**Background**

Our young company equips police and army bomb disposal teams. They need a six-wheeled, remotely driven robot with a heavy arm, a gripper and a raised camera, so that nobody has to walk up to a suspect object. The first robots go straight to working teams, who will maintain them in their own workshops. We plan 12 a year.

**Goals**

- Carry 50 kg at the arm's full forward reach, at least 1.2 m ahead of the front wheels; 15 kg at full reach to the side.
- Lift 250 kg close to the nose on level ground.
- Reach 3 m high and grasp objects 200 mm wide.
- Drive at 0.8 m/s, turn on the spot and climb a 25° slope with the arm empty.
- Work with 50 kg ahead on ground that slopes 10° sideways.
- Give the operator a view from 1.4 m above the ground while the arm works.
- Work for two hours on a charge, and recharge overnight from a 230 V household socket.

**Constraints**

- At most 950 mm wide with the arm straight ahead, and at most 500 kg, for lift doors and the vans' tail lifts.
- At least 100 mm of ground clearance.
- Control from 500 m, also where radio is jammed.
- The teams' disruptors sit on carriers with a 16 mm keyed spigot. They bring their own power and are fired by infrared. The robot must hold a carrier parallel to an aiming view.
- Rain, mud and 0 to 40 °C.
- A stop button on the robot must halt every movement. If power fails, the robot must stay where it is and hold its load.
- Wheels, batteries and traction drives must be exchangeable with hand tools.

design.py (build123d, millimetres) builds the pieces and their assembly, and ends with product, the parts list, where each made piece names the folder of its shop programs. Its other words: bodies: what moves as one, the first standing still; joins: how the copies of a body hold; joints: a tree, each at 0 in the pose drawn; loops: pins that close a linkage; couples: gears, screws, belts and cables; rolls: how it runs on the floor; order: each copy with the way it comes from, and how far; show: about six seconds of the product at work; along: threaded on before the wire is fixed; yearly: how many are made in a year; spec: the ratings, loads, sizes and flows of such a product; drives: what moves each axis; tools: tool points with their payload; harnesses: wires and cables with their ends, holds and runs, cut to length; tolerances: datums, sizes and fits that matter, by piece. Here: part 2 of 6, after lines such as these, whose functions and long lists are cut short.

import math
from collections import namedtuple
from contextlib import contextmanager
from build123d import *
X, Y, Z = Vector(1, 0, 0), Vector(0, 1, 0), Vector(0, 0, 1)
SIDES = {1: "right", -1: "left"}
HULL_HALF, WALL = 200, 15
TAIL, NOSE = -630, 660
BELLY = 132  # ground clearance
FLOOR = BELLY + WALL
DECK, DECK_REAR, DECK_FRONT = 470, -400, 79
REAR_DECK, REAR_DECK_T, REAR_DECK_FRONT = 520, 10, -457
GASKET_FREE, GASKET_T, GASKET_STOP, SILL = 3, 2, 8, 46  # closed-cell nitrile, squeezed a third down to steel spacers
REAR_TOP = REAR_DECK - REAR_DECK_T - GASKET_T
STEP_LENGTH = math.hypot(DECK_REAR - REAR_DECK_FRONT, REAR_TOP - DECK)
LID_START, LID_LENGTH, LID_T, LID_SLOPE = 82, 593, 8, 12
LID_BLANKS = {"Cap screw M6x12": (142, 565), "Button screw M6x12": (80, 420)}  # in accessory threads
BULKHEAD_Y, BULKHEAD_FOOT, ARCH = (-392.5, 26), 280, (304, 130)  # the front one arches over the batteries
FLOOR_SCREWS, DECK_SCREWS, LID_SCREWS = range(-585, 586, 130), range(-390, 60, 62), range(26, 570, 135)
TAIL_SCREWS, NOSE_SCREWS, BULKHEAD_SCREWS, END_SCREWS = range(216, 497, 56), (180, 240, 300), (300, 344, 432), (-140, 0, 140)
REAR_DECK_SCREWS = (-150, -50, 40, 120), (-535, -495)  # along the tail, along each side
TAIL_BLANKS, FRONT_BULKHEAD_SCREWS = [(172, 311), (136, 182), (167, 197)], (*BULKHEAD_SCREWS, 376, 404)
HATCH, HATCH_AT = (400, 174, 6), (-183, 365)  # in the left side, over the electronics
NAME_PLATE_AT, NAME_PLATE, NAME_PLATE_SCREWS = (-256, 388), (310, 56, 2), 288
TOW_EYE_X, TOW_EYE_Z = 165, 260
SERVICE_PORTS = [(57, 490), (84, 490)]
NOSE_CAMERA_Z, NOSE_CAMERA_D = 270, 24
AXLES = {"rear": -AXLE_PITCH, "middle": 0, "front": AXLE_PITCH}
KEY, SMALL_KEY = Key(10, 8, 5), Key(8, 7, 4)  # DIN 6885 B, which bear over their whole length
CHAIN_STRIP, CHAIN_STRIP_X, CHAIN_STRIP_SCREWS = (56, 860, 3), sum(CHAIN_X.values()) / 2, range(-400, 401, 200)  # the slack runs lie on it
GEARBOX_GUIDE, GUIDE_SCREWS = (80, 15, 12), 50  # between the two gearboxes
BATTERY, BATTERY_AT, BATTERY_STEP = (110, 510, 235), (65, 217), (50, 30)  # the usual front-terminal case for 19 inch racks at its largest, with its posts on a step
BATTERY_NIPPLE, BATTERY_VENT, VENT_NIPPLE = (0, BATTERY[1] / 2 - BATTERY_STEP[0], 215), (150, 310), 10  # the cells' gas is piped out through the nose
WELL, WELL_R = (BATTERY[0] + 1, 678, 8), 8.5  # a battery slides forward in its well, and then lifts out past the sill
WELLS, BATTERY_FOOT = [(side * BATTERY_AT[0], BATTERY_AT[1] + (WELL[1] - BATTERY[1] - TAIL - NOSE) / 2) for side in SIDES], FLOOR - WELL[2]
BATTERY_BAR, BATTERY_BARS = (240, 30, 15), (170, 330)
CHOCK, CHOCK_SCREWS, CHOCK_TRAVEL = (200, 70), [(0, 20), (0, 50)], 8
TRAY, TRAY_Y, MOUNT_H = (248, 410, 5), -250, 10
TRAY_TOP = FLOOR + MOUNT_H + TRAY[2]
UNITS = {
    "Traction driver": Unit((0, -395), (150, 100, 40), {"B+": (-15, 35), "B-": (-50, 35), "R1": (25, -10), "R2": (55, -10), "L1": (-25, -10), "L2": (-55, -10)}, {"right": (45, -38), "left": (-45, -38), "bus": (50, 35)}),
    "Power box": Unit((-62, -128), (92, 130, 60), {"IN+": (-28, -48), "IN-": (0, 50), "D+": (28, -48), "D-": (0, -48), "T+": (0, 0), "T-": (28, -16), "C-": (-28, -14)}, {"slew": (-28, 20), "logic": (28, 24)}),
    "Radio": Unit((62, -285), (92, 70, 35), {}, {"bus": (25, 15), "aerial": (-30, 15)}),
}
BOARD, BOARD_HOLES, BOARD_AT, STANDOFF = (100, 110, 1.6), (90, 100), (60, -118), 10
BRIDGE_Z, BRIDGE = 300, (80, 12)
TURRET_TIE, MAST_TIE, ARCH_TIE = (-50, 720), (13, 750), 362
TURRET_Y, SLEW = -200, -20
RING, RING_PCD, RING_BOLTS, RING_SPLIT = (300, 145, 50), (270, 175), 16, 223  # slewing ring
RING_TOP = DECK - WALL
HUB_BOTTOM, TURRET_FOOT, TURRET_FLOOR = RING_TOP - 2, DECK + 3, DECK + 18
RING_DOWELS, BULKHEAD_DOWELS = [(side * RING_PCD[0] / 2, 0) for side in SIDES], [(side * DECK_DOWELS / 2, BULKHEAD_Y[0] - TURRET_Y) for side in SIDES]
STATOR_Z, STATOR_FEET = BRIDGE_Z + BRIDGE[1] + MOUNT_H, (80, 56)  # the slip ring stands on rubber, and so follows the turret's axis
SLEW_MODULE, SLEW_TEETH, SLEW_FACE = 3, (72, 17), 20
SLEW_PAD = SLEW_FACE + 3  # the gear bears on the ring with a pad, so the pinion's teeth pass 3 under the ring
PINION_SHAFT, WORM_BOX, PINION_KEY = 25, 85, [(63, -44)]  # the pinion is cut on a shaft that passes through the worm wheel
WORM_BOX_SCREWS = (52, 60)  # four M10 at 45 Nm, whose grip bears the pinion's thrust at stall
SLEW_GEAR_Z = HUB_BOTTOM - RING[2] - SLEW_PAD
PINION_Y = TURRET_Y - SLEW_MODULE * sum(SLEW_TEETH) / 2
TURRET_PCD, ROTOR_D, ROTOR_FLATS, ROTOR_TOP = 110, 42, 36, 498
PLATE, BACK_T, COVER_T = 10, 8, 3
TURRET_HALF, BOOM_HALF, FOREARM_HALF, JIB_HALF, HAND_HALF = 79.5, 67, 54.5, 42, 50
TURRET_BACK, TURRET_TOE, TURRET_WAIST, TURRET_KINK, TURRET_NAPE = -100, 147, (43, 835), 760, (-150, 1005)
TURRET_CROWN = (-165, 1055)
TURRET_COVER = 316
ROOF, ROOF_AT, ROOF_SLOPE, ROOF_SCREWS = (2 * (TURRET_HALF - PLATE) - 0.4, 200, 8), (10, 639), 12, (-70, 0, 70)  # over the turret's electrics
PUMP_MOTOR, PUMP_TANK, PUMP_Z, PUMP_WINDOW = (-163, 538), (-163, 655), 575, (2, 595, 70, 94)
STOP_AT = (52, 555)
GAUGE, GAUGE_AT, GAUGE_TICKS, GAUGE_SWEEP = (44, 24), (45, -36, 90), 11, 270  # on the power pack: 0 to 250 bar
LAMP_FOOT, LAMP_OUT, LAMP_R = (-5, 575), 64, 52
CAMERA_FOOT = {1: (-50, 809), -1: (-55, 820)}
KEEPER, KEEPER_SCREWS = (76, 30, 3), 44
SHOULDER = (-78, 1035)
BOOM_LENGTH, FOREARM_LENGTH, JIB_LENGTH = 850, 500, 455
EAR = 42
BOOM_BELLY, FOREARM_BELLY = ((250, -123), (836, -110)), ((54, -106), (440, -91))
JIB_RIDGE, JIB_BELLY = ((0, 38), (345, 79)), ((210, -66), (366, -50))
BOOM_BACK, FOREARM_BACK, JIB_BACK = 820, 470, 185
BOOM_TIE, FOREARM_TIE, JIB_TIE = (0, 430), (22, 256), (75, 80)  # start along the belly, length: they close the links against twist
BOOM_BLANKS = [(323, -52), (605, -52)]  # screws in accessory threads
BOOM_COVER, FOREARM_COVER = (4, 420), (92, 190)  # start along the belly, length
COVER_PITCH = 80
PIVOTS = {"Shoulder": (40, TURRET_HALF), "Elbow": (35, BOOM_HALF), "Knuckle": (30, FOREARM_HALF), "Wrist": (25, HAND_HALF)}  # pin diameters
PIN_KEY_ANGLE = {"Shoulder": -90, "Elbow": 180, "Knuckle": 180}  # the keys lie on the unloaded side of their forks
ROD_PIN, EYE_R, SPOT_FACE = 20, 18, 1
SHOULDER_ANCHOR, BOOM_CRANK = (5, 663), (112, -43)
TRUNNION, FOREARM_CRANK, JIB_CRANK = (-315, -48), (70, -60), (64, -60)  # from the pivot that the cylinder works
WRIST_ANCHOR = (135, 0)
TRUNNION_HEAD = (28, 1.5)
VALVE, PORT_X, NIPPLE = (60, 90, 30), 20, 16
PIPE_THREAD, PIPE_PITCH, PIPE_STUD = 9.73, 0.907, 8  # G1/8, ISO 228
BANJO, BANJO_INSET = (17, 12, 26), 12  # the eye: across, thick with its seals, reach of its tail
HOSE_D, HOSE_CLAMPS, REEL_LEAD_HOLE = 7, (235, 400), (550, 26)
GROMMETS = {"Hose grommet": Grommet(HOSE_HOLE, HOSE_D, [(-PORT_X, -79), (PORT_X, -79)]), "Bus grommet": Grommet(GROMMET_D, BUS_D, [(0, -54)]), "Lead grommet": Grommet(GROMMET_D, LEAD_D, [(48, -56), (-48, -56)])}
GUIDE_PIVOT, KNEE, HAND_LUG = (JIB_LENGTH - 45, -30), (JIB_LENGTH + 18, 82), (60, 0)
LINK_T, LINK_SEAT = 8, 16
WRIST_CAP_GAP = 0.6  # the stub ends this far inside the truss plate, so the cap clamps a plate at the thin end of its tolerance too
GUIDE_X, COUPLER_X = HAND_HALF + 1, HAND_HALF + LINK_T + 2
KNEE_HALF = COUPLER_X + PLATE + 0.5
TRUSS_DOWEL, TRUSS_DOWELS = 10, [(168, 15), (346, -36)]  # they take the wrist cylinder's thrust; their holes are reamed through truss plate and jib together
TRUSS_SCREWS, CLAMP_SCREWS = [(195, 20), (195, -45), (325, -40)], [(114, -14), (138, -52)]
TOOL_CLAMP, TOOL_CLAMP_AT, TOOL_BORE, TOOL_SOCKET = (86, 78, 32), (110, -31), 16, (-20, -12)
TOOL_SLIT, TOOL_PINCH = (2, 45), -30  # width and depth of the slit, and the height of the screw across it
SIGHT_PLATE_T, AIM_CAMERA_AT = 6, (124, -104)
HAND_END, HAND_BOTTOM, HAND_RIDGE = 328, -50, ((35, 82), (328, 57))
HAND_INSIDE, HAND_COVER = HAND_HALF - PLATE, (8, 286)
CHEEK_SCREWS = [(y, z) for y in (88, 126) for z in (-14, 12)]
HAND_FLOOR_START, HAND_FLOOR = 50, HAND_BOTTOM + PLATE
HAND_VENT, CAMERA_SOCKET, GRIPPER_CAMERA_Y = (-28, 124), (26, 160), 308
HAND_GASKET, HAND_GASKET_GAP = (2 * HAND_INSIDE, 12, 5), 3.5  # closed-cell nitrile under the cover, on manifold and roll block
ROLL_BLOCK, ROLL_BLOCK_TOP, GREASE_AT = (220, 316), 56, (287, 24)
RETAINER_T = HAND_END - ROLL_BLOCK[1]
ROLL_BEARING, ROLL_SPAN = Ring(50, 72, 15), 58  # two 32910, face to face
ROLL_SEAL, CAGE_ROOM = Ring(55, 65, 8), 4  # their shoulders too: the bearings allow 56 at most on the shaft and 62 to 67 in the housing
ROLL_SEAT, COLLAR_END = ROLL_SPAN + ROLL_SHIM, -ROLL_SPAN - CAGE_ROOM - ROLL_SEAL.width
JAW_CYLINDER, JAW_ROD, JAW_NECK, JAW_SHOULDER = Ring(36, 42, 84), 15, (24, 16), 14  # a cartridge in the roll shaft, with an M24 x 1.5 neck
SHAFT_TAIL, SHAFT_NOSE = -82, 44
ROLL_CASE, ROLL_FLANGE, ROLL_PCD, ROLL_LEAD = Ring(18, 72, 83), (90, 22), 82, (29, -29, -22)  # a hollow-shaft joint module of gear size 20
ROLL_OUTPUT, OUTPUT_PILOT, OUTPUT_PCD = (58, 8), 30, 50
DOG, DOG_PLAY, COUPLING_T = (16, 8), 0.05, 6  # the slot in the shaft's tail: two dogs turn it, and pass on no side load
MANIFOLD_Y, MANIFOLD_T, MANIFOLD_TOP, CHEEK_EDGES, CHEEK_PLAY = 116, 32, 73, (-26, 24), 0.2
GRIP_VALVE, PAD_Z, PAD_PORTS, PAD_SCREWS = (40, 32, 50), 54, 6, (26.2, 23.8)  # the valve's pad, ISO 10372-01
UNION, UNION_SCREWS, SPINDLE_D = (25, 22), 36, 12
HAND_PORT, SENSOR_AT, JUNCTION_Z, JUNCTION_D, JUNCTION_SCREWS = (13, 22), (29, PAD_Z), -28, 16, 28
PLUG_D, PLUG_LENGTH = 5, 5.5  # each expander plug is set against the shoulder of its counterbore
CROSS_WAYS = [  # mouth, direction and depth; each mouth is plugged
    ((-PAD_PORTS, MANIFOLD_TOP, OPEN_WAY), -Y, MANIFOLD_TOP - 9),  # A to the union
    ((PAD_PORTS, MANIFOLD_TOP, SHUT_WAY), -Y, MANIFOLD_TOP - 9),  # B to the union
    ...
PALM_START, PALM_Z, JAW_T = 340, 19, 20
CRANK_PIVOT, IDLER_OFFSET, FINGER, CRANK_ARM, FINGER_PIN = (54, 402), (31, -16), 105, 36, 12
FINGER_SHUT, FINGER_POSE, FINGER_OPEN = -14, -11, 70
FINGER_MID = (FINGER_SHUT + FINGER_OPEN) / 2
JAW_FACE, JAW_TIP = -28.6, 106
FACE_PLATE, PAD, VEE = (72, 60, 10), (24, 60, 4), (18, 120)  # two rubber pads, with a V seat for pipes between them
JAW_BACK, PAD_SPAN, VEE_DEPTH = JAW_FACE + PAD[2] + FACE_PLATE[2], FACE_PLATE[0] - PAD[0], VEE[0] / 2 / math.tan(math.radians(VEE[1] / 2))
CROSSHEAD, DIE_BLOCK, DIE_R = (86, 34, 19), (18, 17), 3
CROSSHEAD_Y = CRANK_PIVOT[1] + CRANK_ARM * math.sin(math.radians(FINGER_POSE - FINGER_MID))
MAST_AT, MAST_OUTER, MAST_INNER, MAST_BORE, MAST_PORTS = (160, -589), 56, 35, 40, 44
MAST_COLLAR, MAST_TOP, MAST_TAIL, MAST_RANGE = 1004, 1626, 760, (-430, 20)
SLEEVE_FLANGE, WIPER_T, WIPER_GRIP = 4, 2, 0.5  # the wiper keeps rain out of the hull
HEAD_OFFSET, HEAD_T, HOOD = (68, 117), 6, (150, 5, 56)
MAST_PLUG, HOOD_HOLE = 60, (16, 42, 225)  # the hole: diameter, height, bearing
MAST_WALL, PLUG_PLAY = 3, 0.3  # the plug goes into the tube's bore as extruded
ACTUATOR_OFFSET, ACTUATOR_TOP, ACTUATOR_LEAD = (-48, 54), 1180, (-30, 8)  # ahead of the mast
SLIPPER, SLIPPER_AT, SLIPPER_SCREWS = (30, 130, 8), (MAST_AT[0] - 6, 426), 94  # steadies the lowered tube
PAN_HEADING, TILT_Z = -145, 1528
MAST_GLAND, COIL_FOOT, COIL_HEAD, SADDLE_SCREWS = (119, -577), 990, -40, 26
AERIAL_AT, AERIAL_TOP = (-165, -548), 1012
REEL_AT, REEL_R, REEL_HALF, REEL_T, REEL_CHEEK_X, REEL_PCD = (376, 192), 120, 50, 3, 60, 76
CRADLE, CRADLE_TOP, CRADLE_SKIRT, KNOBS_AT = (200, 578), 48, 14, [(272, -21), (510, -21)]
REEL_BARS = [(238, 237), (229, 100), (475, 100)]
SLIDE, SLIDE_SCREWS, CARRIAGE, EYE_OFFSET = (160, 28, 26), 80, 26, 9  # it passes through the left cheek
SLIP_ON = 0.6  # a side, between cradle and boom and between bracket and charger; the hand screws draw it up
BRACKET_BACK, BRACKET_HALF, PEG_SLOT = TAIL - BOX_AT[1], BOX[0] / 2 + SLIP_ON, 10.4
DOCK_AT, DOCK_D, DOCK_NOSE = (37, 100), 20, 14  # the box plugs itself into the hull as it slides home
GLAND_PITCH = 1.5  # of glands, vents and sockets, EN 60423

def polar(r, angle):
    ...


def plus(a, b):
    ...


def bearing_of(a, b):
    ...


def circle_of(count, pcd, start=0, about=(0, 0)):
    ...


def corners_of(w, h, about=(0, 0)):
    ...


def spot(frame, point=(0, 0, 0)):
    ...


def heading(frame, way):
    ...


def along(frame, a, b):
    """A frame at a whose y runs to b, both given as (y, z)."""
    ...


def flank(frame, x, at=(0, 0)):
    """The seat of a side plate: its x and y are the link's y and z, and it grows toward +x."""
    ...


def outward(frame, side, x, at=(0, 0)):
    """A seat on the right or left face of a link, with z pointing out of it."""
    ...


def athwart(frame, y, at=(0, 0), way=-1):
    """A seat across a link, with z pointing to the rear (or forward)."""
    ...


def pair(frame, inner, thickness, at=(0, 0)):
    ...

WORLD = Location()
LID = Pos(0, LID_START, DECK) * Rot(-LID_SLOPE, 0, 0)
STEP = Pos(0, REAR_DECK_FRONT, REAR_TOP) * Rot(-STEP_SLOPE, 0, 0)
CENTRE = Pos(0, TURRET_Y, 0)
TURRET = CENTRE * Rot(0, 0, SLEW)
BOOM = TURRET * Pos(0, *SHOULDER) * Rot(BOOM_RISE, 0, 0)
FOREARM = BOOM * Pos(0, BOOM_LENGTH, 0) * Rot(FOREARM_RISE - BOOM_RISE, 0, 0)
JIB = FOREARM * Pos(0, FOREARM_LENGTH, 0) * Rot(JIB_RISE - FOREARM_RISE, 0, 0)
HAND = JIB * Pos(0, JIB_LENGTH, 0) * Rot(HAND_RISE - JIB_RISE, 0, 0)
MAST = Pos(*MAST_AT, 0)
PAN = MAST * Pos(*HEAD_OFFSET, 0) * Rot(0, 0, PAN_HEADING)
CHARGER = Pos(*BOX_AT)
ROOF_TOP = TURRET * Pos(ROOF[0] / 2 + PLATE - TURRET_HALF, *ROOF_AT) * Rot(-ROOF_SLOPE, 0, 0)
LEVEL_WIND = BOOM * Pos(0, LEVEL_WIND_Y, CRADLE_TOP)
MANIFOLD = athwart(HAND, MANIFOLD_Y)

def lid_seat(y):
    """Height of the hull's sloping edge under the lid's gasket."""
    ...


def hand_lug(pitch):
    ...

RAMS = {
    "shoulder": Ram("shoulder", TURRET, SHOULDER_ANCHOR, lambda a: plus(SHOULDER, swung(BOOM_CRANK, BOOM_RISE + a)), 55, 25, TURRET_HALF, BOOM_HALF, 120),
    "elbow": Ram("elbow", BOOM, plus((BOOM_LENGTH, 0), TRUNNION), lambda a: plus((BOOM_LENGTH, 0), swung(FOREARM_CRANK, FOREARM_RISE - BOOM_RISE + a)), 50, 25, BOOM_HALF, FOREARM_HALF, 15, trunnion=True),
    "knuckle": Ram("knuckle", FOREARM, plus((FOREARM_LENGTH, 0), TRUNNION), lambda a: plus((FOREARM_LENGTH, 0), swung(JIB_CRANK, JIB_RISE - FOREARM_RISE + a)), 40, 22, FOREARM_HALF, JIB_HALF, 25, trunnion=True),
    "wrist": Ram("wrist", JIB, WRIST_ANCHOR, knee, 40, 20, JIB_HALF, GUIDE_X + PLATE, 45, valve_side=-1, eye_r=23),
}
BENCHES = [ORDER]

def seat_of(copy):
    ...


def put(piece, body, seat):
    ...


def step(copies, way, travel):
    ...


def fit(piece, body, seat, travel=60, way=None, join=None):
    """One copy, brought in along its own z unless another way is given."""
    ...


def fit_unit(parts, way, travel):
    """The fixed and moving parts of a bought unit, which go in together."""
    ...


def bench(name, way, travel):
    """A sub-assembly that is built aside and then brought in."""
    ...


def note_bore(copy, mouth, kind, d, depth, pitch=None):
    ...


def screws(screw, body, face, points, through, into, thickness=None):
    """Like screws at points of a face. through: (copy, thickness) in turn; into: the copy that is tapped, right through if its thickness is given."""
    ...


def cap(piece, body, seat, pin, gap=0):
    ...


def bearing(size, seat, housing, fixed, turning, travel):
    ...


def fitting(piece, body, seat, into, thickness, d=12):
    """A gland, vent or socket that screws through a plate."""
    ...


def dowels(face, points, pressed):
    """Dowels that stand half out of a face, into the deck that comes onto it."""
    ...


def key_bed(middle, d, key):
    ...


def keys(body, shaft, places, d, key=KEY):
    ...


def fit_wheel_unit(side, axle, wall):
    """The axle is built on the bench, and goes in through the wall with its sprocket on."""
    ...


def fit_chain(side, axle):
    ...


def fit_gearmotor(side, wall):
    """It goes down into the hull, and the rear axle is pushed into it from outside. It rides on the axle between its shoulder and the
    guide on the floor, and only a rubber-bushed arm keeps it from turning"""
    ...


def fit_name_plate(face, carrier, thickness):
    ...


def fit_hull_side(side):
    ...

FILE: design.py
def fit_hull():
    # Floor, end plates, axle housings and flanged fittings are bedded in flange sealant. Step plate, deck and sill go in dry,
    # and their seams are filled once the screws are tight. The sealant is left undrawn
    floor = fit("Floor", "hull", Pos(0, (TAIL + NOSE) / 2, BELLY))
    rear = fit("Rear plate", "hull", athwart(WORLD, TAIL + WALL, (0, BELLY)))
    front = fit("Front plate", "hull", athwart(WORLD, NOSE, (0, BELLY)), way=Y)
    for plate, face in ((rear, athwart(WORLD, TAIL, (0, BELLY + WALL / 2))), (front, athwart(WORLD, NOSE, (0, BELLY + WALL / 2), 1))):
        screws("Button screw M8x30", "hull", face, [(x, 0) for x in END_SCREWS], [(plate, WALL)], floor)
    slipper = fit("Mast slipper", "hull", athwart(WORLD, TAIL + WALL + SLIPPER[2], SLIPPER_AT), way=Y)
    screws("Button screw M6x22", "hull", athwart(WORLD, TAIL, SLIPPER_AT), circle_of(2, SLIPPER_SCREWS, 90), [(rear, WALL)], slipper, SLIPPER[2])
    for side in SIDES:
        seat = Pos(side * CHAIN_STRIP_X, 0, FLOOR)
        strip = fit("Chain strip", "hull", seat, 20)
        screws("Flat screw M4x10", "hull", seat * Pos(0, 0, CHAIN_STRIP[2]), [(0, y) for y in CHAIN_STRIP_SCREWS], [(strip, CHAIN_STRIP[2])], floor)
    walls = {side: fit_hull_side(side) for side in SIDES}

    def through_walls(plate, points, screw="Button screw M8x30", sides=SIDES):
        for side in sides:
            screws(screw, "hull", outward(WORLD, side, HULL_HALF), [(y, z * side) for y, z in points], [(walls[side], WALL)], plate)

    through_walls(floor, [(y, BELLY + WALL / 2) for y in FLOOR_SCREWS])
    through_walls(rear, [(TAIL + WALL / 2, z) for z in TAIL_SCREWS])
    through_walls(front, [(NOSE - WALL / 2, z) for z in NOSE_SCREWS])
    seat = Pos(0, AXLES["rear"], FLOOR) * Rot(0, 0, 90)
    guide = fit("Gearbox guide", "hull", seat, 20)
    screws("Flat screw M5x20", "hull", seat * Pos(0, 0, GEARBOX_GUIDE[2]), circle_of(2, GUIDE_SCREWS), [(guide, GEARBOX_GUIDE[2])], floor)
    for side, wall in walls.items():
        fit_gearmotor(side, wall)
        fit_wheel_unit(side, "rear", wall)
        fit_chain(side, "rear")
    for side in SIDES:
        eye = athwart(WORLD, TAIL, (side * TOW_EYE_X, TOW_EYE_Z))
        note_bore(rear, eye, "tapped through", 12, WALL)
        fit("Tow eye", "hull", eye, 30)
        fitting("Battery vent", "hull", athwart(WORLD, NOSE, (side * BATTERY_VENT[0], BATTERY_VENT[1]), 1), front, WALL)
    screws("Button screw M6x12", "hull", athwart(WORLD, TAIL), TAIL_BLANKS, [], rear, WALL)
    for at in SERVICE_PORTS:
        fitting("Breather", "hull", athwart(WORLD, TAIL, at), rear, WALL)
    fitting("Charge socket", "hull", athwart(CHARGER, BRACKET_BACK, DOCK_AT), rear, WALL, DOCK_D)
    nose = athwart(WORLD, NOSE, (0, NOSE_CAMERA_Z), 1)
    camera = fit("Nose camera", "hull", nose)
    screws("Button screw M5x20", "hull", nose * Pos(0, 0, 10), corners_of(96, 44), [(camera, 10)], front, WALL)
    fit_electrics(floor)
    for piece, y, heights in zip(("Rear bulkhead", "Front bulkhead"), BULKHEAD_Y, (BULKHEAD_SCREWS, FRONT_BULKHEAD_SCREWS)):
        plate = fit(piece, "hull", athwart(WORLD, y + WALL / 2, (0, BULKHEAD_FOOT)), 250, Z)
        through_walls(plate, [(y, z) for z in heights])
    TIES["arch"] = fit("Tie mount", "hull", outward(WORLD, -1, -ARCH[0] / 2, (BULKHEAD_Y[1], ARCH_TIE)), 20, join=("glue", plate))
    bridge = put("Slip ring bridge", "hull", CENTRE * Pos(0, 0, BRIDGE_Z))
    BENCHES[-1].append({"put": [bridge], "path": [[0, 60, 0], [0, 0, 220]]})
    for side, screw in ((1, "Button screw M6x25"), (-1, "Flat screw M6x25")):  # the left pair lies under the hatch
        through_walls(bridge, [(TURRET_Y + y, BRIDGE_Z + BRIDGE[1] / 2) for y in (-25, 25)], screw, [side])
    foot = CENTRE * Pos(0, 0, STATOR_Z)
    fit_mounts("hull", foot * Pos(0, 0, -MOUNT_H), corners_of(*STATOR_FEET), bridge)
    stator, _ = fit_unit([("Slip ring stator", "hull", foot), ("Slip ring rotor", "turret", foot * Rot(0, 0, SLEW))], Z, 200)
    screws("Button screw M5x10", "hull", foot * Pos(0, 0, 4), corners_of(*STATOR_FEET), [(stator, 4)], None)
    with bench("slewing drive", Z, 250):
        seat = Pos(0, PINION_Y, SLEW_GEAR_Z - 2)
        meshed = seat * Rot(0, 0, 90 + 180 / SLEW_TEETH[1])
        pinion = fit("Slew pinion", "slew pinion", meshed)
        keys("slew pinion", meshed, PINION_KEY, PINION_SHAFT, SMALL_KEY)
        motor, _ = fit_unit([("Slew gearmotor", "hull", seat), ("Slew output", "slew pinion", meshed)], -Z, 100)
        fit("Pinion circlip", "slew pinion", meshed * Pos(0, 0, -WORM_BOX - 1.2), 20, -Z, ("snap", pinion))
    screws("Cap screw M10x30", "hull", athwart(WORLD, BULKHEAD_Y[0] - WALL / 2, (0, 335)), corners_of(*WORM_BOX_SCREWS), [("Rear bulkhead-1", WALL)], motor)
    fit_charger()
    slope = fit("Step plate", "hull", STEP * Pos(0, 0, -WALL), way=Z)
    through_walls(slope, [spot(STEP, (0, y, -WALL / 2))[1:] for y in (16, STEP_LENGTH - 16)])
    fit_rear_deck(walls, rear)
    deck = fit_main_deck("Rear bulkhead-1")
    through_walls(deck, [(y, DECK - WALL / 2) for y in DECK_SCREWS])
    fit("Step cover", "hull", STEP * Pos(0, STEP_LENGTH / 2), 30, join=("glue", slope))
    sill = fit("Lid sill", "hull", Pos(0, DECK_FRONT, lid_seat(DECK_FRONT)) * Rot(-LID_SLOPE, 0, 0) * Pos(0, 0, -WALL), way=Z)
    through_walls(sill, [spot(seat_of(sill), (0, y, WALL / 2))[1:] for y in (12, SILL - 8)], "Button screw M6x25")
    fit_batteries(floor)
    fit_hatch(walls[-1])
    rows = {walls[side]: [(side * (HULL_HALF - WALL / 2), y) for y in LID_SCREWS] for side in SIDES}
    gasket = fit_gasket("Lid gasket", LID * Pos(0, 0, -LID_T - GASKET_T), LID_LENGTH / 2, rows)
    lid = fit("Lid", "hull", LID * Pos(0, LID_LENGTH / 2, -LID_T))
    for wall, points in rows.items():
        screws("Flat screw M5x20", "hull", LID, points, [(lid, LID_T), (gasket, GASKET_T)], wall)
    for screw, at in LID_BLANKS.items():
        screws(screw, "hull", LID, [at], [], lid, LID_T)


def fit_gasket(piece, face, middle, rows):
    gasket = fit(piece, "hull", face * Pos(0, middle))
    step([put("Gasket spacer", "hull", face * Pos(*at)) for points in rows.values() for at in points], heading(face, Z), 10)
    return gasket


def fit_hatch(wall):
    face, (length, height, t) = outward(WORLD, -1, HULL_HALF, HATCH_AT), HATCH
    points = [(i * (length - WALL) / 4, j * (height - WALL) / 2) for i in range(-2, 3) for j in (-1, 0, 1) if j or abs(i) == 2]
    gasket = fit_gasket("Hatch gasket", face, 0, {wall: points})
    hatch = fit("Hatch", "hull", face * Pos(0, 0, GASKET_T), 30)
    screws("Button screw M5x20", "hull", face * Pos(0, 0, GASKET_T + t), points, [(hatch, t), (gasket, GASKET_T)], wall, WALL)
    fit_name_plate(face * Pos(0, HATCH_AT[1] - NAME_PLATE_AT[1], GASKET_T + t), hatch, t)


def fit_mounts(body, face, points, into):
    for at in points:
        note_bore(into, face * Pos(*at), "tapped", 5, 8)
        fit("Rubber mount", body, face * Pos(*at), 30)


def fit_board(body, seat, way):
    """A controller board on its four spacers, which stand on the seat."""
    with bench(f"{body} controller", way, 220):
        posts = [put("Board spacer", body, seat * Pos(*at)) for at in corners_of(*BOARD_HOLES)]
        board = fit("Controller board", body, seat * Pos(0, 0, STANDOFF))
        step(posts, -heading(seat, Z), 20)
        screws("Button screw M3x6", body, seat * Pos(0, 0, STANDOFF + BOARD[2]), corners_of(*BOARD_HOLES), [], None)
    return board


def fit_electrics(floor):
    feet = corners_of(TRAY[0] - 28, TRAY[1] - 20, (0, TRAY_Y))
    fit_mounts("hull", Pos(0, 0, FLOOR), feet, floor)
    with bench("electronics", Vector(0, 0.6, 0.8), 480):
        tray = fit("Electronics tray", "hull", Pos(0, TRAY_Y, FLOOR + MOUNT_H))
        for piece, unit in UNITS.items():
            box = fit(piece, "hull", Pos(*unit.at, TRAY_TOP), 80)
            screws("Button screw M4x8", "hull", Pos(*unit.at, TRAY_TOP + 3), corners_of(unit.size[0] + 12, unit.size[1] - 30), [(box, 3)], tray, TRAY[2])
        fit_board("hull", Pos(*BOARD_AT, TRAY_TOP), Z)
        screws("Button screw M3x10", "hull", Pos(*BOARD_AT, FLOOR + MOUNT_H) * Rot(180, 0, 0), corners_of(*BOARD_HOLES), [(tray, TRAY[2])], None)
    screws("Button screw M5x10", "hull", Pos(0, 0, TRAY_TOP), feet, [(tray, TRAY[2])], None)


def fit_batteries(floor):
    """They go down through the lid's opening and slide back in their wells"""
    for side in SIDES:
        battery = put("Battery", "hull", Pos(side * BATTERY_AT[0], BATTERY_AT[1], BATTERY_FOOT))
        BENCHES[-1].append({"put": [battery], "path": [[0, WELL[1] - BATTERY[1] - 2, 0], [0, 0, 400]]})
    seat = Pos(0, BATTERY_AT[1] + BATTERY[1] / 2, FLOOR)
    chock = fit("Battery chock", "hull", seat, 300)
    screws("Button screw M8x20", "hull", seat * Pos(0, 0, BACK_T), CHOCK_SCREWS, [(chock, BACK_T)], floor, WALL)
    for y in BATTERY_BARS:
        seat = Pos(0, y, BATTERY_FOOT + BATTERY[2] + BATTERY_BAR[2])
        bar = fit("Battery bar", "hull", seat * Pos(0, 0, -BATTERY_BAR[2]))
        note_bore(bar, seat, "clear", 8, BATTERY_BAR[2])
        note_bore(floor, Pos(0, y, FLOOR), "tapped through", 8, WALL)
        fit("Stud M8x265", "hull", seat * Pos(0, 0, 12), 270)
        fit("Nut M8", "hull", seat, 15)


def fit_main_deck(bulkhead):
    deck = put("Main deck", "hull", CENTRE * Pos(0, 0, RING_TOP))
    dowels(seat_of(deck), BULKHEAD_DOWELS, bulkhead)
    with bench("main deck", Z, 150):
        outer, inner = fit_unit([("Slewing ring outer", "hull", CENTRE * Pos(0, 0, RING_TOP - RING[2])), ("Slewing ring inner", "turret", TURRET * Pos(0, 0, HUB_BOTTOM - RING[2]))], -Z, 60)
        dowels(seat_of(deck), RING_DOWELS, outer)
        step([deck], Z, 60)
        screws("Flat screw M12x35", "hull", CENTRE * Pos(0, 0, DECK), circle_of(RING_BOLTS, RING_PCD[0], 180 / RING_BOLTS), [(deck, WALL)], outer)
        hub = fit("Slew hub", "turret", TURRET * Pos(0, 0, HUB_BOTTOM))
        fit("Deck seal", "hull", seat_of(deck), 40, join=("press", deck))
        fit("Rotor seal", "turret", TURRET * Pos(0, 0, HUB_BOTTOM - 4), 80, -Z, ("press", hub))
        gear = fit("Slew gear", "turret", TURRET * Pos(0, 0, SLEW_GEAR_Z), way=-Z)
        screws("Flat screw M12x90", "turret", TURRET * Pos(0, 0, SLEW_GEAR_Z) * Rot(180, 0, 0), circle_of(RING_BOLTS, RING_PCD[1]), [(gear, SLEW_PAD), (inner, RING[2])], hub, 20)
    return deck

def fit_rear_deck(walls, rear):
    middle = (TAIL + REAR_DECK_FRONT) / 2
    rows = {walls[side]: [(side * (HULL_HALF - WALL / 2), y) for y in REAR_DECK_SCREWS[1]] for side in SIDES}
    rows[rear] = [(x, TAIL + WALL / 2) for x in REAR_DECK_SCREWS[0]]
    gasket = fit_gasket("Rear deck gasket", Pos(0, 0, REAR_TOP), middle, rows)
    with bench("rear deck", Z, 60):
        deck = fit("Rear deck", "hull", Pos(0, middle, REAR_DECK - REAR_DECK_T))
        below = Pos(0, 0, REAR_DECK - REAR_DECK_T) * Rot(180, 0, 0)
        column = fit("Mast column", "hull", MAST * Pos(0, 0, REAR_DECK))
        screws("Flat screw M5x20", "hull", MAST * below, corners_of(MAST_PORTS, MAST_PORTS), [(deck, REAR_DECK_T)], column)
        sleeve = fit("Mast sleeve", "hull", MAST * Pos(0, 0, MAST_COLLAR), 170, join=("glue", column))
        fit("Mast wiper", "hull", MAST * Pos(0, 0, MAST_COLLAR + SLEEVE_FLANGE), 20, join=("glue", sleeve))
        face = outward(MAST, -1, MAST_OUTER / 2, (0, COIL_FOOT))
        junction = fit("Mast junction", "hull", face, 30)
        screws("Cap screw M4x30", "hull", face * Pos(0, 0, 24), circle_of(2, SADDLE_SCREWS), [(junction, 24)], column, (MAST_OUTER - MAST_BORE) / 2)
        post = MAST * Pos(*ACTUATOR_OFFSET, 0)
        case, rod = fit_unit([("Mast actuator", "hull", post * Pos(0, 0, REAR_DECK)), ("Mast actuator rod", "mast", post * Pos(0, 0, MAST_TOP))], Y, 120)
        screws("Flat screw M5x20", "hull", post * below, [(8, 12), (8, -12), (-44, 14)], [(deck, REAR_DECK_T)], case)
        with bench("mast tube", Z, 280):
            tube = fit("Mast tube", "mast", MAST * Pos(0, 0, MAST_TAIL))
            plug = fit("Mast plug", "mast", MAST * Pos(0, 0, MAST_TOP - MAST_PLUG), 70)
            screws("Flat screw M4x10", "mast", athwart(MAST, MAST_INNER / 2, (0, MAST_TOP - 38), 1), [(0, -12), (0, 12)], [(tube, MAST_WALL)], plug)
        with bench("camera hood", Z, 80):
            head = fit("Head plate", "mast", MAST * Pos(0, 0, MAST_TOP))
            hood = fit("Camera hood", "mast", MAST * Pos(*HEAD_OFFSET, MAST_TOP - HOOD[2]), way=-Z, join=("weld", head))  # TIG
            web = MAST * Rot(0, 0, bearing_of((0, 0), HEAD_OFFSET))
            fit("Head web", "mast", athwart(web, HEAD_T / 2, (0, MAST_TOP)), 80, -Z, ("weld", head, hood))
        top = Pos(0, 0, MAST_TOP + HEAD_T)
        screws("Flat screw M6x16", "mast", MAST * top, [(-7, -7), (7, 7)], [(head, HEAD_T)], plug)
        screws("Flat screw M8x20", "mast", post * top, [(0, 0)], [(head, HEAD_T)], rod)
        under = MAST * Pos(COIL_HEAD, 0, MAST_TOP) * Rot(180, 0, 0)
        saddle = fit("Cable saddle", "mast", under, 20)
        screws("Cap screw M4x20", "mast", under * Pos(0, 0, 14), circle_of(2, SADDLE_SCREWS), [(saddle, 14)], head, HEAD_T)
        eye = PAN * Pos(0, 0, TILT_Z)
        base, _, _ = fit_unit([("Mast camera base", "mast", MAST * Pos(*HEAD_OFFSET, MAST_TOP)), ("Mast camera yoke", "pan", eye), ("Mast camera", "tilt", eye)], -Z, 80)
        screws("Flat screw M6x16", "mast", PAN * top, circle_of(3, 90), [(head, HEAD_T)], base)
        note_bore(deck, Pos(*AERIAL_AT, REAR_DECK), "tapped through", 12, REAR_DECK_T)
        fit("Aerial", "hull", Pos(*AERIAL_AT, REAR_DECK), 30)
        fitting("Cable gland", "hull", Pos(*MAST_GLAND, REAR_DECK), deck, REAR_DECK_T)
        TIES["mast"] = fit("Tie mount", "hull", outward(MAST, -1, MAST_OUTER / 2, MAST_TIE) * Rot(0, 0, 90), 20, join=("glue", column))
    for wall, points in rows.items():
        screws("Flat screw M5x20", "hull", Pos(0, 0, REAR_DECK), points, [(deck, REAR_DECK_T), (gasket, GASKET_T)], wall)


def fit_ram(joint, way, travel):
    ram, name = RAMS[joint], joint.capitalize()
    return fit_unit([(f"{name} cylinder", f"{joint} barrel", ram.frame), (f"{name} piston rod", f"{joint} rod", ram.frame * Pos(0, ram.length, 0))], way, travel)


def fit_turret():
    inner = TURRET_HALF - PLATE
    with bench("turret", Z, 60):  # TIG welded
        base = fit("Turret base", "turret", TURRET * Pos(0, 0, TURRET_FOOT))
        cheeks = {side: fit(f"Turret cheek {SIDES[side]}", "turret", seat, way=Z, join=("weld", base)) for side, seat in pair(TURRET, inner, PLATE, SHOULDER).items()}
        back = fit("Turret back", "turret", athwart(TURRET, TURRET_BACK + PLATE, (0, TURRET_FLOOR)), join=("weld", base, *cheeks.values()))
        fit("Turret nape", "turret", along(TURRET, (TURRET_BACK, TURRET_KINK), TURRET_NAPE) * Pos(0, 0, -PLATE), join=("weld", *cheeks.values()))
        fit("Turret crown", "turret", athwart(TURRET, TURRET_CROWN[0] + PLATE, (0, TURRET_NAPE[1])), join=("weld", *cheeks.values()))
    screws("Cap screw M12x30", "turret", TURRET * Pos(0, 0, TURRET_FLOOR), circle_of(8, TURRET_PCD, 22.5), [(base, WALL)], "Slew hub-1", 24)
    fork = fit("Slip ring fork", "turret", TURRET * Pos(0, 0, TURRET_FLOOR), 30)
    screws("Button screw M4x10", "turret", TURRET * Pos(0, 0, TURRET_FLOOR + COVER_T), [(0, -36), (0, 36)], [(fork, COVER_T)], base, WALL)
    for side, name in SIDES.items():
        fit("Wrapped bush", "turret", outward(TURRET, side, TURRET_HALF, SHOULDER_ANCHOR), 20, join=("press", cheeks[side]))
        TIES[name] = fit("Tie mount", "turret", outward(TURRET, -side, -inner, TURRET_TIE) * Rot(0, 0, 90), 20, join=("glue", cheeks[side]))
    within = athwart(TURRET, TURRET_BACK + PLATE, way=1)
    pump = fit("Power pack", "turret", TURRET * Pos(0, TURRET_BACK, PUMP_Z), 70, heading(TURRET, (0, -0.8, 0.6)))
    screws("Button screw M8x20", "turret", within, [(x, -z) for x in (-38, 28) for z in (520, 700)], [(back, PLATE)], pump)
    mouth = flank(seat_of(pump), GAUGE_AT[0], GAUGE_AT[1:])
    note_bore(pump, mouth, "tapped", PIPE_THREAD, PIPE_STUD + 2, PIPE_PITCH)
    fit("Pressure gauge", "turret", mouth, 20)
    seat = flank(TURRET, STOP_AT[0], (TURRET_BACK - 30, STOP_AT[1]))
    stop, _ = fit_unit([("Stop box", "turret", seat), ("Stop button", "turret", seat * Pos(0, 0, 18))], heading(seat, Z), 40)
    screws("Button screw M4x16", "turret", within, [(STOP_AT[0] + 7, -STOP_AT[1] + z) for z in (-20, 20)], [(back, PLATE)], stop)
    fit_board("turret", TURRET_BOARD, heading(TURRET, Y))
    screws("Button screw M3x14", "turret", TURRET_BOARD * Pos(0, 0, -PLATE) * Rot(180, 0, 0), corners_of(*BOARD_HOLES), [(cheeks[-1], PLATE)], None)
    foot = flank(TURRET, TURRET_HALF, LAMP_FOOT)
    lamp = fit("Work lamp", "turret", foot)
    screws("Button screw M5x12", "turret", foot * Pos(0, 0, 4), [polar(24, a) for a in (115, 180, 245)], [(lamp, 4)], cheeks[1], PLATE)
    fit("Lamp lens", "turret", foot * Location(Plane((122, 0, LAMP_OUT), x_dir=Y, z_dir=X)), 20, join=("glue", lamp))
    roof = fit("Turret roof", "turret", ROOF_TOP * Pos(0, 0, -ROOF[2]), 220, heading(ROOF_TOP, Y))  # bedded in sealant all round
    screws("Button screw M5x20", "turret", outward(ROOF_TOP, -1, ROOF[0] / 2 + PLATE, (0, -ROOF[2] / 2)), [(y, 0) for y in ROOF_SCREWS], [(cheeks[-1], PLATE)], roof)
    for piece, grommet in GROMMETS.items():
        for at in grommet.places:
            fit(piece, "turret", ROOF_TOP * Pos(*at), 20, join=("press", roof))
    fit_ram("shoulder", heading(TURRET, Y), 200)
    fit("Shoulder anchor pin", "turret", flank(TURRET, 0, SHOULDER_ANCHOR), 170)
    for side, piece in ((1, "Turret camera"), (-1, "Rear camera")):
        face = outward(TURRET, side, TURRET_HALF, SHOULDER_ANCHOR)
        keeper = fit("Keeper plate", "turret", face, 20)
        screws("Button screw M6x12", "turret", face * Pos(0, 0, KEEPER[2]), circle_of(2, KEEPER_SCREWS), [(keeper, KEEPER[2])], cheeks[side], PLATE)
        foot = outward(TURRET, side, TURRET_HALF, CAMERA_FOOT[side]) * Rot(0, 0, 90 - 90 * side)
        camera = fit(piece, "turret", foot)
        screws("Button screw M5x12", "turret", foot * Pos(0, 0, 4), [(0, 31), (36, 31)], [(camera, 4)], cheeks[side], PLATE)


def fit_bushes(pivot, body, frame, half, plates, pins=()):
    for side, plate in plates.items():
        fit(f"{pivot} bush", body, outward(frame, side, half), 20, join=("press", plate))
        for at in pins:
            fit("Wrapped bush", body, outward(frame, side, half, at), 20, join=("press", plate))


def pin_keys(pivot):
    return [(PLATE, side * (PIVOTS[pivot][1] - PLATE / 2)) for side in SIDES]


def fit_pivot(pivot, body, frame, at):
    """A key under each cap locks the pin to its fork, so that it turns only in the bushes."""
    d, half = PIVOTS[pivot]
    seat = flank(frame, 0, at) * Rot(0, 0, PIN_KEY_ANGLE[pivot])
    pin = fit(f"{pivot} pin", body, seat, 2 * half + 10)
    for side, (length, middle) in zip(SIDES, pin_keys(pivot)):
        fit(f"Key {length}", body, seat * Location(key_bed(middle, d, SMALL_KEY)), 20, heading(frame, X * side))
        cap("Pivot cap", body, outward(frame, side, half, at), pin)


def lock_pin(pin, body, centre):
    """A screw right through boss and pin, threaded into the boss's far wall"""
    below = centre * Rot(180, 0, 0)
    note_bore(pin, below * Pos(0, 0, ROD_PIN / 2), "clear", 6, ROD_PIN)
    fit("Button screw M6x35", body, below * Pos(0, 0, EYE_R - SPOT_FACE), 40)


def fit_rod_pin(joint, piece):
    """The pin turns with the rod's eye."""
    eye = RAMS[joint].frame * Pos(0, RAMS[joint].length, 0)
    lock_pin(fit(piece, f"{joint} rod", flank(eye, 0), 150, heading(eye, -X)), f"{joint} rod", eye)


def fit_cover(piece, body, edge, length, half, plates, above=-1):
    """A sheet screwed to the edges of two side plates, under the edge's frame or above it."""
    edge = edge * Rot(0, 90 - 90 * above, 0)
    cover = fit(piece, body, edge * Pos(0, length / 2, 0), 30)
    count = int((length - 16) // COVER_PITCH) + 1
    for side, plate in plates.items():
        points = [(above * side * (half - PLATE / 2), length / 2 + (k - (count - 1) / 2) * COVER_PITCH) for k in range(count)]
        screws("Button screw M5x12", body, edge * Pos(0, 0, COVER_T), points, [(cover, COVER_T)], plate)


def fit_box_link(name, frame, half, back, belly, span, pivot, crank, next_joint, length):
    """Boom or forearm: two sides TIG welded to a back and a tie, with the next joint's cylinder on its trunnion pins."""
    body, trunnion, ram = name.lower(), plus((length, 0), TRUNNION), RAMS[next_joint]
    with bench(body, heading(frame, Y), 260):
        top = fit(f"{name} back", body, frame * Pos(0, back / 2, EAR - BACK_T))
        plates = {side: fit(f"{name} side", body, seat, way=heading(frame, X * side), join=("weld", top)) for side, seat in pair(frame, half - PLATE, PLATE).items()}
        fit(f"{name} tie", body, along(frame, *belly) * Pos(0, span[0] + span[1] / 2, 0), 30, heading(along(frame, *belly), -Z), ("weld", *plates.values()))
        fit_bushes(pivot, body, frame, half, plates, [crank, trunnion])
        fit_ram(next_joint, heading(ram.frame, Y), 420)
        for side in SIDES:
            seat = outward(ram.frame, side, half + 0.3)
            pin = fit(f"{next_joint.capitalize()} trunnion pin", f"{next_joint} barrel", seat, 45)
            note_bore(pin, seat * Pos(0, 0, TRUNNION_HEAD[1]), "tapped", 6, 8)  # for a puller
            lock_pin(pin, f"{next_joint} barrel", ram.frame * Pos(side * ram.lock_x, 0, 0))
    return top, plates


def fit_banjos():
    """The jib leaves no room for a spanner: its hoses end in banjos under the valve block, which a hexagon key reaches through the open belly"""
    ram = RAMS["wrist"]
    for front, y in ((False, BANJO_INSET), (True, VALVE[1] - BANJO_INSET)):
        for x in (-PORT_X, PORT_X):
            seat = ram.frame * Location(Plane((x, ram.valve_y + y, -ram.radius - VALVE[2]), x_dir=Y if front else -Y, z_dir=-Z))
            note_bore("Wrist cylinder-1", seat, "tapped", PIPE_THREAD, PIPE_STUD + 2, PIPE_PITCH)
            BANJOS[x, front] = fit("Banjo eye", "wrist barrel", seat, 40, heading(seat, (Z - X).normalized() if front else Z))  # the front ones go in tail first, over the tie
            fit("Banjo bolt", "wrist barrel", seat * Pos(0, 0, BANJO[1]), 50)


def fit_jib():
    with bench("jib", heading(JIB, Y), 200):
        top = fit("Jib back", "jib", along(JIB, *JIB_RIDGE) * Pos(0, JIB_BACK / 2, -BACK_T))
        plates = {side: fit("Jib side", "jib", seat, way=heading(JIB, X * side), join=("weld", top)) for side, seat in pair(JIB, JIB_HALF - PLATE, PLATE).items()}  # TIG
        fit("Jib tie", "jib", along(JIB, *JIB_BELLY) * Pos(0, JIB_TIE[0] + JIB_TIE[1] / 2, 0), 30, heading(along(JIB, *JIB_BELLY), -Z), ("weld", *plates.values()))
        fit_bushes("Knuckle", "jib", JIB, JIB_HALF, plates, [JIB_CRANK, WRIST_ANCHOR])
        with bench("wrist cylinder", heading(RAMS["wrist"].frame, Y), 330):
            _, rod = fit_ram("wrist", heading(RAMS["wrist"].frame, Y), 60)
            for side in SIDES:  # the rod's eye turns on the knee pin in these
                fit("Wrapped bush", "wrist rod", outward(JIB, side, RAMS["wrist"].eye_half, KNEE), 20, join=("press", rod))
        fit("Jib rod pin", "jib", flank(JIB, 0, WRIST_ANCHOR), 100)
        for side, seat in pair(JIB, JIB_HALF, LINK_T).items():
            truss = fit("Truss plate", "jib", seat, 20, heading(JIB, X * side))
            fit("Wrapped bush", "jib", outward(JIB, side, HAND_HALF, GUIDE_PIVOT), 20, join=("press", truss))
            plain = TRUSS_SCREWS + (CLAMP_SCREWS if side < 0 else [])
            screws("Button screw M8x16", "jib", outward(JIB, side, HAND_HALF), [(y, z * side) for y, z in plain], [(truss, LINK_T)], plates[side], PLATE)
            for at in TRUSS_DOWELS:
                fit("Truss dowel", "jib", outward(JIB, side, JIB_HALF - PLATE, at), 25, join=("press", truss, plates[side]))
        with bench("aiming camera", heading(JIB, X), 60):
            plate = fit("Sight plate", "jib", flank(JIB, HAND_HALF, AIM_CAMERA_AT))
            camera = fit("Aiming camera", "jib", flank(JIB, HAND_HALF + SIGHT_PLATE_T, AIM_CAMERA_AT))
            screws("Flat screw M4x12", "jib", outward(JIB, -1, -HAND_HALF, AIM_CAMERA_AT), circle_of(2, 24, 90), [(plate, SIGHT_PLATE_T)], camera)
        clamp = fit("Tool clamp", "jib", flank(JIB, HAND_HALF + SIGHT_PLATE_T, TOOL_CLAMP_AT))
        face = flank(JIB, HAND_HALF + SIGHT_PLATE_T + TOOL_CLAMP[2])
        screws("Flat screw M8x55", "jib", face, CLAMP_SCREWS, [(clamp, TOOL_CLAMP[2]), (plate, SIGHT_PLATE_T), ("Truss plate-1", LINK_T)], plates[1], PLATE)
        lug = TOOL_CLAMP[0] / 2 + TOOL_SOCKET[0] - TOOL_SLIT[0] / 2
        screws("Cap screw M8x40", "jib", outward(seat_of(clamp), -1, TOOL_CLAMP[0] / 2, (TOOL_PINCH, TOOL_CLAMP[2] / 2)), [(0, 0)], [(clamp, lug)], clamp)


def fit_roll_drive():
    """The roll shaft runs in a greased room between two seals, with the jaw cylinder inside it and the gear motor behind it"""
    astern, nose, tail = heading(HAND, -Y), athwart(HAND, ROLL_BLOCK[1], way=1), athwart(HAND, ROLL_BLOCK[0], way=1)
    block = fit("Roll block", "hand", nose)
    fit("Roll shim", "hand", nose * Pos(0, 0, -ROLL_SEAT), 80)
    first = bearing(32910, nose * Pos(0, 0, -ROLL_SPAN), block, "hand", "gripper", 80)
    fit("Roll spacer", "gripper", nose * Pos(0, 0, ROLL_BEARING.width - ROLL_SPAN))
    second = bearing(32910, nose * Pos(0, 0, -ROLL_BEARING.width), block, "hand", "gripper", 30)
    retainer = fit("Bearing retainer", "hand", nose)
    screws("Flat screw M5x20", "hand", nose * Pos(0, 0, RETAINER_T), corners_of(62, 66), [(retainer, RETAINER_T)], block)
    fit("Roll seal", "hand", nose * Pos(0, 0, CAGE_ROOM), 20, join=("press", retainer))
    shaft = fit("Roll shaft", "gripper", nose, 130, join=("press", first, second))
    fit("Roll seal", "hand", nose * Pos(0, 0, COLLAR_END), 45, astern, ("press", block))
    fit("Roll collar", "gripper", nose * Pos(0, 0, COLLAR_END), 45, astern, ("glue", shaft))  # retaining compound seals it
    fit("Roll circlip", "gripper", nose * Pos(0, 0, COLLAR_END - 2), 35, astern, ("snap", shaft))
    note_bore(shaft, nose * Pos(0, 0, SHAFT_NOSE), "tapped through", JAW_NECK[0], SHAFT_NOSE - JAW_SHOULDER, GLAND_PITCH)
    fit_unit([("Jaw cylinder", "gripper", nose * Pos(0, 0, JAW_SHOULDER)), ("Jaw piston rod", "jaw rod", athwart(HAND, CROSSHEAD_Y - CROSSHEAD[1] / 2, way=1))], astern, 150)
    with bench("roll motor", astern, 40):
        motor, output = fit_unit([("Roll gearmotor", "hand", tail), ("Roll output", "gripper", tail)], astern, 40)
        coupling = fit("Roll coupling", "gripper", tail * Pos(0, 0, ROLL_OUTPUT[1]), 20)
        points = [at for at in circle_of(8, OUTPUT_PCD) if abs(at[0]) > DOG[0]]
        screws("Flat screw M5x16", "gripper", seat_of(coupling) * Pos(0, 0, COUPLING_T), points, [(coupling, COUPLING_T)], output)
    points = circle_of(4, ROLL_PCD, 35) + circle_of(4, ROLL_PCD, 55)
    screws("Cap screw M4x30", "hand", athwart(HAND, ROLL_BLOCK[0] - ROLL_FLANGE[1]), points, [(motor, ROLL_FLANGE[1])], block)
    mouth = outward(HAND, -1, HAND_INSIDE, GREASE_AT)
    note_bore(block, mouth, "tapped through", 6, 17)
    fit("Grease nipple", "hand", mouth, 20)
    return block


def fit_manifold():
    """Valve, sensor and union are screwed to the manifold on the bench; the union's spindle then plugs into the jaw cylinder through the gear motor"""
    with bench("hand manifold", heading(HAND, -Y), 130):
        manifold = fit("Hand manifold", "hand", MANIFOLD)
        for mouth, way, _ in CROSS_WAYS:
            fit("Sealing plug", "hand", MANIFOLD * Location(Plane(Vector(mouth) + way * PLUG_LENGTH, z_dir=-way)), 10, join=("press", manifold))
        ports = [("Hose nipple", MANIFOLD * Pos(side * HAND_PORT[0], HAND_PORT[1], MANIFOLD_T)) for side in SIDES]
        for piece, mouth in ports + [("Grip sensor", athwart(HAND, MANIFOLD_Y, SENSOR_AT, 1))]:
            note_bore(manifold, mouth, "tapped", PIPE_THREAD, PIPE_STUD + 4, PIPE_PITCH)
            fit(piece, "hand", mouth, 20)
        face = athwart(HAND, MANIFOLD_Y, (0, PAD_Z), 1)
        valve = fit("Grip valve", "hand", face, 50)
        screws("Cap screw M4x60", "hand", face * Pos(0, 0, GRIP_VALVE[2]), corners_of(*PAD_SCREWS), [(valve, GRIP_VALVE[2])], manifold)
        face = athwart(HAND, MANIFOLD_Y, way=1)
        union, _ = fit_unit([("Rotary union", "hand", face), ("Rotary union spindle", "gripper", face)], heading(face, Z), 30)
        screws("Button screw M4x10", "hand", face * Pos(0, 0, 4), circle_of(2, UNION_SCREWS), [(union, 4)], manifold)
        face = athwart(HAND, MANIFOLD_Y, (0, JUNCTION_Z), 1)
        junction = fit("Hand junction", "hand", face, 40)
        screws("Flat screw M4x30", "hand", face * Pos(0, 0, 20), circle_of(2, JUNCTION_SCREWS), [(junction, 20)], manifold)
    return manifold


def fit_jaw(body, frame):
    with bench(body, heading(frame, Z), 80):
        jaw = fit("Jaw", body, frame * Pos(0, 0, -JAW_T / 2))
        for at in ((0, 0), IDLER_OFFSET):
            fit("Jaw bush", body, frame * Pos(*at, JAW_T / 2), 30, join=("press", jaw))  # then burnished to its bore with a mandrel, as the dowels are m6
        seat = outward(frame, -1, -JAW_BACK, (JAW_TIP - FACE_PLATE[0] / 2, 0))
        plate, face = fit("Jaw face", body, seat, 20), seat * Pos(0, 0, FACE_PLATE[2])
        screws("Flat screw M6x20", body, face, circle_of(2, PAD_SPAN), [(plate, FACE_PLATE[2])], jaw)
        for at in circle_of(2, PAD_SPAN):
            fit("Jaw pad", body, face * Pos(*at), 20, join=("glue", plate))


def fit_gripper():
    up, down = heading(HAND, Z), heading(HAND, -Z)
    head = fit("Crosshead", "jaw rod", HAND * Pos(0, CROSSHEAD_Y, -CROSSHEAD[2] / 2), way=heading(HAND, Y))
    screws("Cap screw M10x45", "jaw rod", athwart(HAND, CROSSHEAD_Y + CROSSHEAD[1] / 2, way=1), [(0, 0)], [(head, CROSSHEAD[1])], "Jaw piston rod-1")
    for side, name in SIDES.items():
        half = HAND * Rot(0, 90 - 90 * side, 0)
        tip = plus(CRANK_PIVOT, polar(FINGER, 90 - FINGER_POSE))
        roots = {"crank": CRANK_PIVOT, "idler": plus(CRANK_PIVOT, IDLER_OFFSET)}
        seats = {link: half * Pos(*root) * Rot(0, 0, -FINGER_POSE) for link, root in roots.items()}
        lower = {link: fit(f"Finger {link}", f"{name} {link}", seat * Pos(0, 0, -JAW_T / 2 - 0.4 - LINK_T), 30, heading(half, -Z)) for link, seat in seats.items()}
        fit_jaw(f"{name} jaw", half * Pos(*tip))
        fit("Die block", f"{name} die", half * Pos(*plus(CRANK_PIVOT, polar(CRANK_ARM, 180 + FINGER_MID - FINGER_POSE)), -CROSSHEAD[2] / 2), 30)
        for link, seat in seats.items():
            fit("Link spacer", "gripper", seat * Pos(0, 0, -JAW_T / 2), 30)
            upper = fit(f"Finger {link}", f"{name} {link}", seat * Pos(0, 0, JAW_T / 2 + 0.4), 30)
            for plate, turn in ((upper, 0), (lower[link], 180)):
                fit("Finger bush", f"{name} {link}", seat * Rot(turn, 0, 0) * Pos(0, 0, JAW_T / 2 + 0.4 + LINK_T), 20, join=("press", plate))
            for at in [(0, FINGER)] + [polar(CRANK_ARM, 180 + FINGER_MID)] * (link == "crank"):
                fit("Finger dowel", f"{name} {link}", seat * Pos(*at, -18), 45, join=("press", lower[link], upper))
    for turn, way in ((0, up), (180, down)):
        face = HAND * Rot(0, turn, 0) * Pos(0, PALM_START, PALM_Z)
        palm = fit("Palm plate", "gripper", face, 30, way)
        screws("Cap screw M8x25", "gripper", face * Pos(0, 0, LINK_T), [(-20, 10), (20, 10)], [(palm, LINK_T)], "Roll shaft-1", 2 * PALM_Z)
    for side in SIDES:
        for x, y in (CRANK_PIVOT, plus(CRANK_PIVOT, IDLER_OFFSET)):
            seat = HAND * Pos(side * x, y, PALM_Z + LINK_T)
            pin = fit("Palm pin", "gripper", seat, 70)
            fit("Palm clip", "gripper", seat * Pos(0, 0, -55.32) * Rot(0, 0, -90), 20, heading(HAND, Y), ("snap", pin))


def fit_hand():
    with bench("hand", heading(HAND, Y), 120):
        block, manifold = fit_roll_drive(), fit_manifold()  # floor, sides and cheeks are bedded on both in sealant
        with bench("hand floor", heading(HAND, -Z), 60):
            floor = fit("Hand floor", "hand", HAND * Pos(0, HAND_FLOOR_START, HAND_BOTTOM))
            fitting("Camera socket", "hand", HAND * Pos(*CAMERA_SOCKET, HAND_FLOOR), floor, PLATE)
        under = HAND * Pos(0, 0, HAND_BOTTOM) * Rot(0, 180, 0)
        fitting("Hand vent", "hand", under * Pos(-HAND_VENT[0], HAND_VENT[1]), floor, PLATE)
        plates = {}
        for side in SIDES:
            face, out = outward(HAND, side, HAND_HALF), heading(HAND, X * side)
            with bench(f"hand {SIDES[side]} side", out, 60):
                cheek = fit("Wrist cheek", "hand", pair(HAND, HAND_INSIDE - PLATE, PLATE)[side])
                fit_bushes("Wrist", "hand", HAND, HAND_INSIDE, {side: cheek}, [HAND_LUG])
                plates[side] = fit(f"Hand side {SIDES[side]}", "hand", pair(HAND, HAND_INSIDE, PLATE)[side], way=out)
                screws("Flat screw M8x20", "hand", face, [(y, z * side) for y, z in CHEEK_SCREWS], [(plates[side], PLATE)], cheek, PLATE)
            low = HAND_BOTTOM + PLATE / 2
            rows = [("Button screw M5x20", floor, [(y, low) for y in (84, 140, 196)]), ("Button screw M5x20", block, [(236, low)]),
                    ("Flat screw M6x20", block, [(y, z) for y in (262, 293) for z in (-39, 44)]), ("Flat screw M5x20", manifold, [(MANIFOLD_Y - MANIFOLD_T / 2, z) for z in (-33, 36)])]
            for screw, into, points in rows:
                screws(screw, "hand", face, [(y, z * side) for y, z in points], [(plates[side], PLATE)], into)
        (y0, z0), (y1, z1) = HAND_RIDGE
        for carrier, top in ((manifold, MANIFOLD_TOP), (block, ROLL_BLOCK_TOP)):
            fit("Hand gasket", "hand", HAND * Pos(0, y0 + (y1 - y0) * (top + HAND_GASKET_GAP - z0) / (z1 - z0), top), 20, join=("glue", carrier))
        camera = fit("Gripper camera", "hand", under * Pos(0, GRIPPER_CAMERA_Y, 0), 30)
        screws("Button screw M4x8", "hand", under * Pos(0, GRIPPER_CAMERA_Y - 30, 3), [(-27, 0), (27, 0)], [(camera, 3)], block)
        fit_gripper()
    return plates


def fit_wrist_links():
    guide_pin = fit("Guide pin", "guide link", flank(JIB, 0, GUIDE_PIVOT), 130)
    lug_pin = fit("Coupler pin", "coupler", flank(HAND, 0, HAND_LUG), 140)
    knee_pin = fit("Knee pin", "guide link", flank(JIB, 0, KNEE), 140)
    for side in SIDES:
        out = heading(JIB, X * side)
        fit("Guide link", "guide link", pair(JIB, GUIDE_X, LINK_T, GUIDE_PIVOT)[side], 30, out)
        cap("Link cap", "guide link", outward(JIB, side, GUIDE_X + LINK_T, GUIDE_PIVOT), guide_pin)
        coupler = fit("Coupler", "coupler", pair(along(JIB, hand_lug(0), KNEE), COUPLER_X, LINK_T)[side], 30, out)
        fit("Wrapped bush", "coupler", outward(JIB, side, COUPLER_X + PLATE, KNEE), 20, join=("press", coupler))
        cap("Link cap", "coupler", outward(HAND, side, COUPLER_X + LINK_T, HAND_LUG), lug_pin)
        cap("Link cap", "guide link", outward(JIB, side, KNEE_HALF, KNEE), knee_pin)

def fit_arm():
    back, boom = fit_box_link("Boom", BOOM, BOOM_HALF, BOOM_BACK, BOOM_BELLY, BOOM_TIE, "Shoulder", BOOM_CRANK, "elbow", BOOM_LENGTH)
    for side in SIDES:
        screws("Button screw M5x10", "boom", outward(BOOM, side, BOOM_HALF), [(y, z * side) for y, z in BOOM_BLANKS], [], boom[side], PLATE)
    fit_pivot("Shoulder", "turret", TURRET, SHOULDER)
    fit_rod_pin("shoulder", "Boom rod pin")
    for y in HOSE_CLAMPS:
        under = BOOM * Pos(0, y, EAR - BACK_T) * Rot(0, 180, 0)
        comb = fit("Hose clamp", "boom", under, 180)
        screws("Cap screw M5x20", "boom", under * Pos(0, 0, 14), [(-36, 0), (36, 0)], [(comb, 14)], back, BACK_T)
    _, forearm = fit_box_link("Forearm", FOREARM, FOREARM_HALF, FOREARM_BACK, FOREARM_BELLY, FOREARM_TIE, "Elbow", FOREARM_CRANK, "knuckle", FOREARM_LENGTH)
    fit_pivot("Elbow", "boom", BOOM, (BOOM_LENGTH, 0))
    fit_rod_pin("elbow", "Forearm rod pin")
    fit_jib()
    fit_pivot("Knuckle", "forearm", FOREARM, (FOREARM_LENGTH, 0))
    fit_rod_pin("knuckle", "Jib rod pin")
    fit_banjos()
    hand = fit_hand()
    for side in SIDES:  # two stubs leave the wrist's axis free for hoses and bus
        stub = fit("Wrist pin", "jib", outward(HAND, side, JIB_HALF), 22, heading(HAND, X * -side))
        cap("Wrist cap", "jib", outward(HAND, side, HAND_HALF), stub, gap=WRIST_CAP_GAP)
    fit_wrist_links()
    fit_reel(boom)
    fit_cover("Turret cover", "turret", along(TURRET, (TURRET_TOE, TURRET_FLOOR), TURRET_WAIST), TURRET_COVER, TURRET_HALF, {side: f"Turret cheek {name}-1" for side, name in SIDES.items()})
    fit_cover("Boom cover", "boom", along(BOOM, *BOOM_BELLY) * Pos(0, BOOM_COVER[0], 0), BOOM_COVER[1], BOOM_HALF, boom)
    fit_cover("Forearm cover", "forearm", along(FOREARM, *FOREARM_BELLY) * Pos(0, FOREARM_COVER[0], 0), FOREARM_COVER[1], FOREARM_HALF, forearm)
    fit_cover("Hand cover", "hand", along(HAND, *HAND_RIDGE) * Pos(0, HAND_COVER[0], 0), HAND_COVER[1], HAND_HALF, hand, above=1)


def fit_reel(boom):
    outer = REEL_CHEEK_X + REEL_T
    with bench("reel", heading(BOOM, Z), 100):
        cradle = fit("Reel cradle", "boom", BOOM * Pos(0, CRADLE[0], CRADLE_TOP - REEL_T))
        cheeks = {side: fit(f"Reel cheek {SIDES[side]}", "boom", seat, way=heading(BOOM, Z), join=("weld", cradle)) for side, seat in pair(BOOM, REEL_CHEEK_X, REEL_T, REEL_AT).items()}  # TIG
        slide, carriage = fit_unit([("Level wind", "boom", LEVEL_WIND), ("Wind carriage", "fibre eye", LEVEL_WIND * Pos(-EYE_OFFSET, 0))], heading(BOOM, -X), 140)
        screws("Button screw M4x8", "boom", LEVEL_WIND * Pos(0, 0, -REEL_T) * Rot(180, 0, 0), circle_of(2, SLIDE_SCREWS), [(cradle, REEL_T)], slide, 6)
        note_bore(carriage, LEVEL_WIND * Pos(0, 0, SLIDE[2] + 6), "tapped", 5, 10)
        fit("Fibre eye", "fibre eye", LEVEL_WIND * Pos(0, 0, SLIDE[2] + 6), 20)
        with bench("drum", heading(BOOM, Z), 200):
            core = fit("Reel core", "reel", flank(BOOM, 0, REEL_AT))
            fit("Fibre coil", "reel", flank(BOOM, 0, REEL_AT), 120)  # one solid, without the ends that run to the rotary joint and the console
            for side in SIDES:
                face = outward(BOOM, side, REEL_HALF, REEL_AT)
                disc = fit("Reel flange", "reel", face, 20)
                screws("Button screw M5x12", "reel", face * Pos(0, 0, REEL_T), circle_of(4, 44, 45), [(disc, REEL_T)], core)
        for side, (fixed, turning) in {1: ("Reel gearmotor", "Reel output"), -1: ("Fibre joint", "Fibre joint rotor")}.items():
            face = outward(BOOM, side, outer, REEL_AT)
            case, _ = fit_unit([(fixed, "boom", face), (turning, "reel", face)], heading(face, Z), 60)
            screws("Button screw M3x8", "boom", face * Pos(0, 0, 5), circle_of(4, REEL_PCD, 45), [(case, 5)], cheeks[side], REEL_T)
        for at in REEL_BARS:
            bar = fit("Reel bar", "boom", flank(BOOM, 0, at), 40, heading(BOOM, Y if at[0] > REEL_AT[0] else -Y))
            for side in SIDES:
                screws("Button screw M5x12", "boom", outward(BOOM, side, outer, at), [(0, 0)], [(cheeks[side], REEL_T)], bar)
    for side in SIDES:
        screws("Knob screw M8x12", "boom", outward(BOOM, side, BOOM_HALF + SLIP_ON + REEL_T), [(y, z * side) for y, z in KNOBS_AT], [(cradle, REEL_T + SLIP_ON)], boom[side], PLATE)
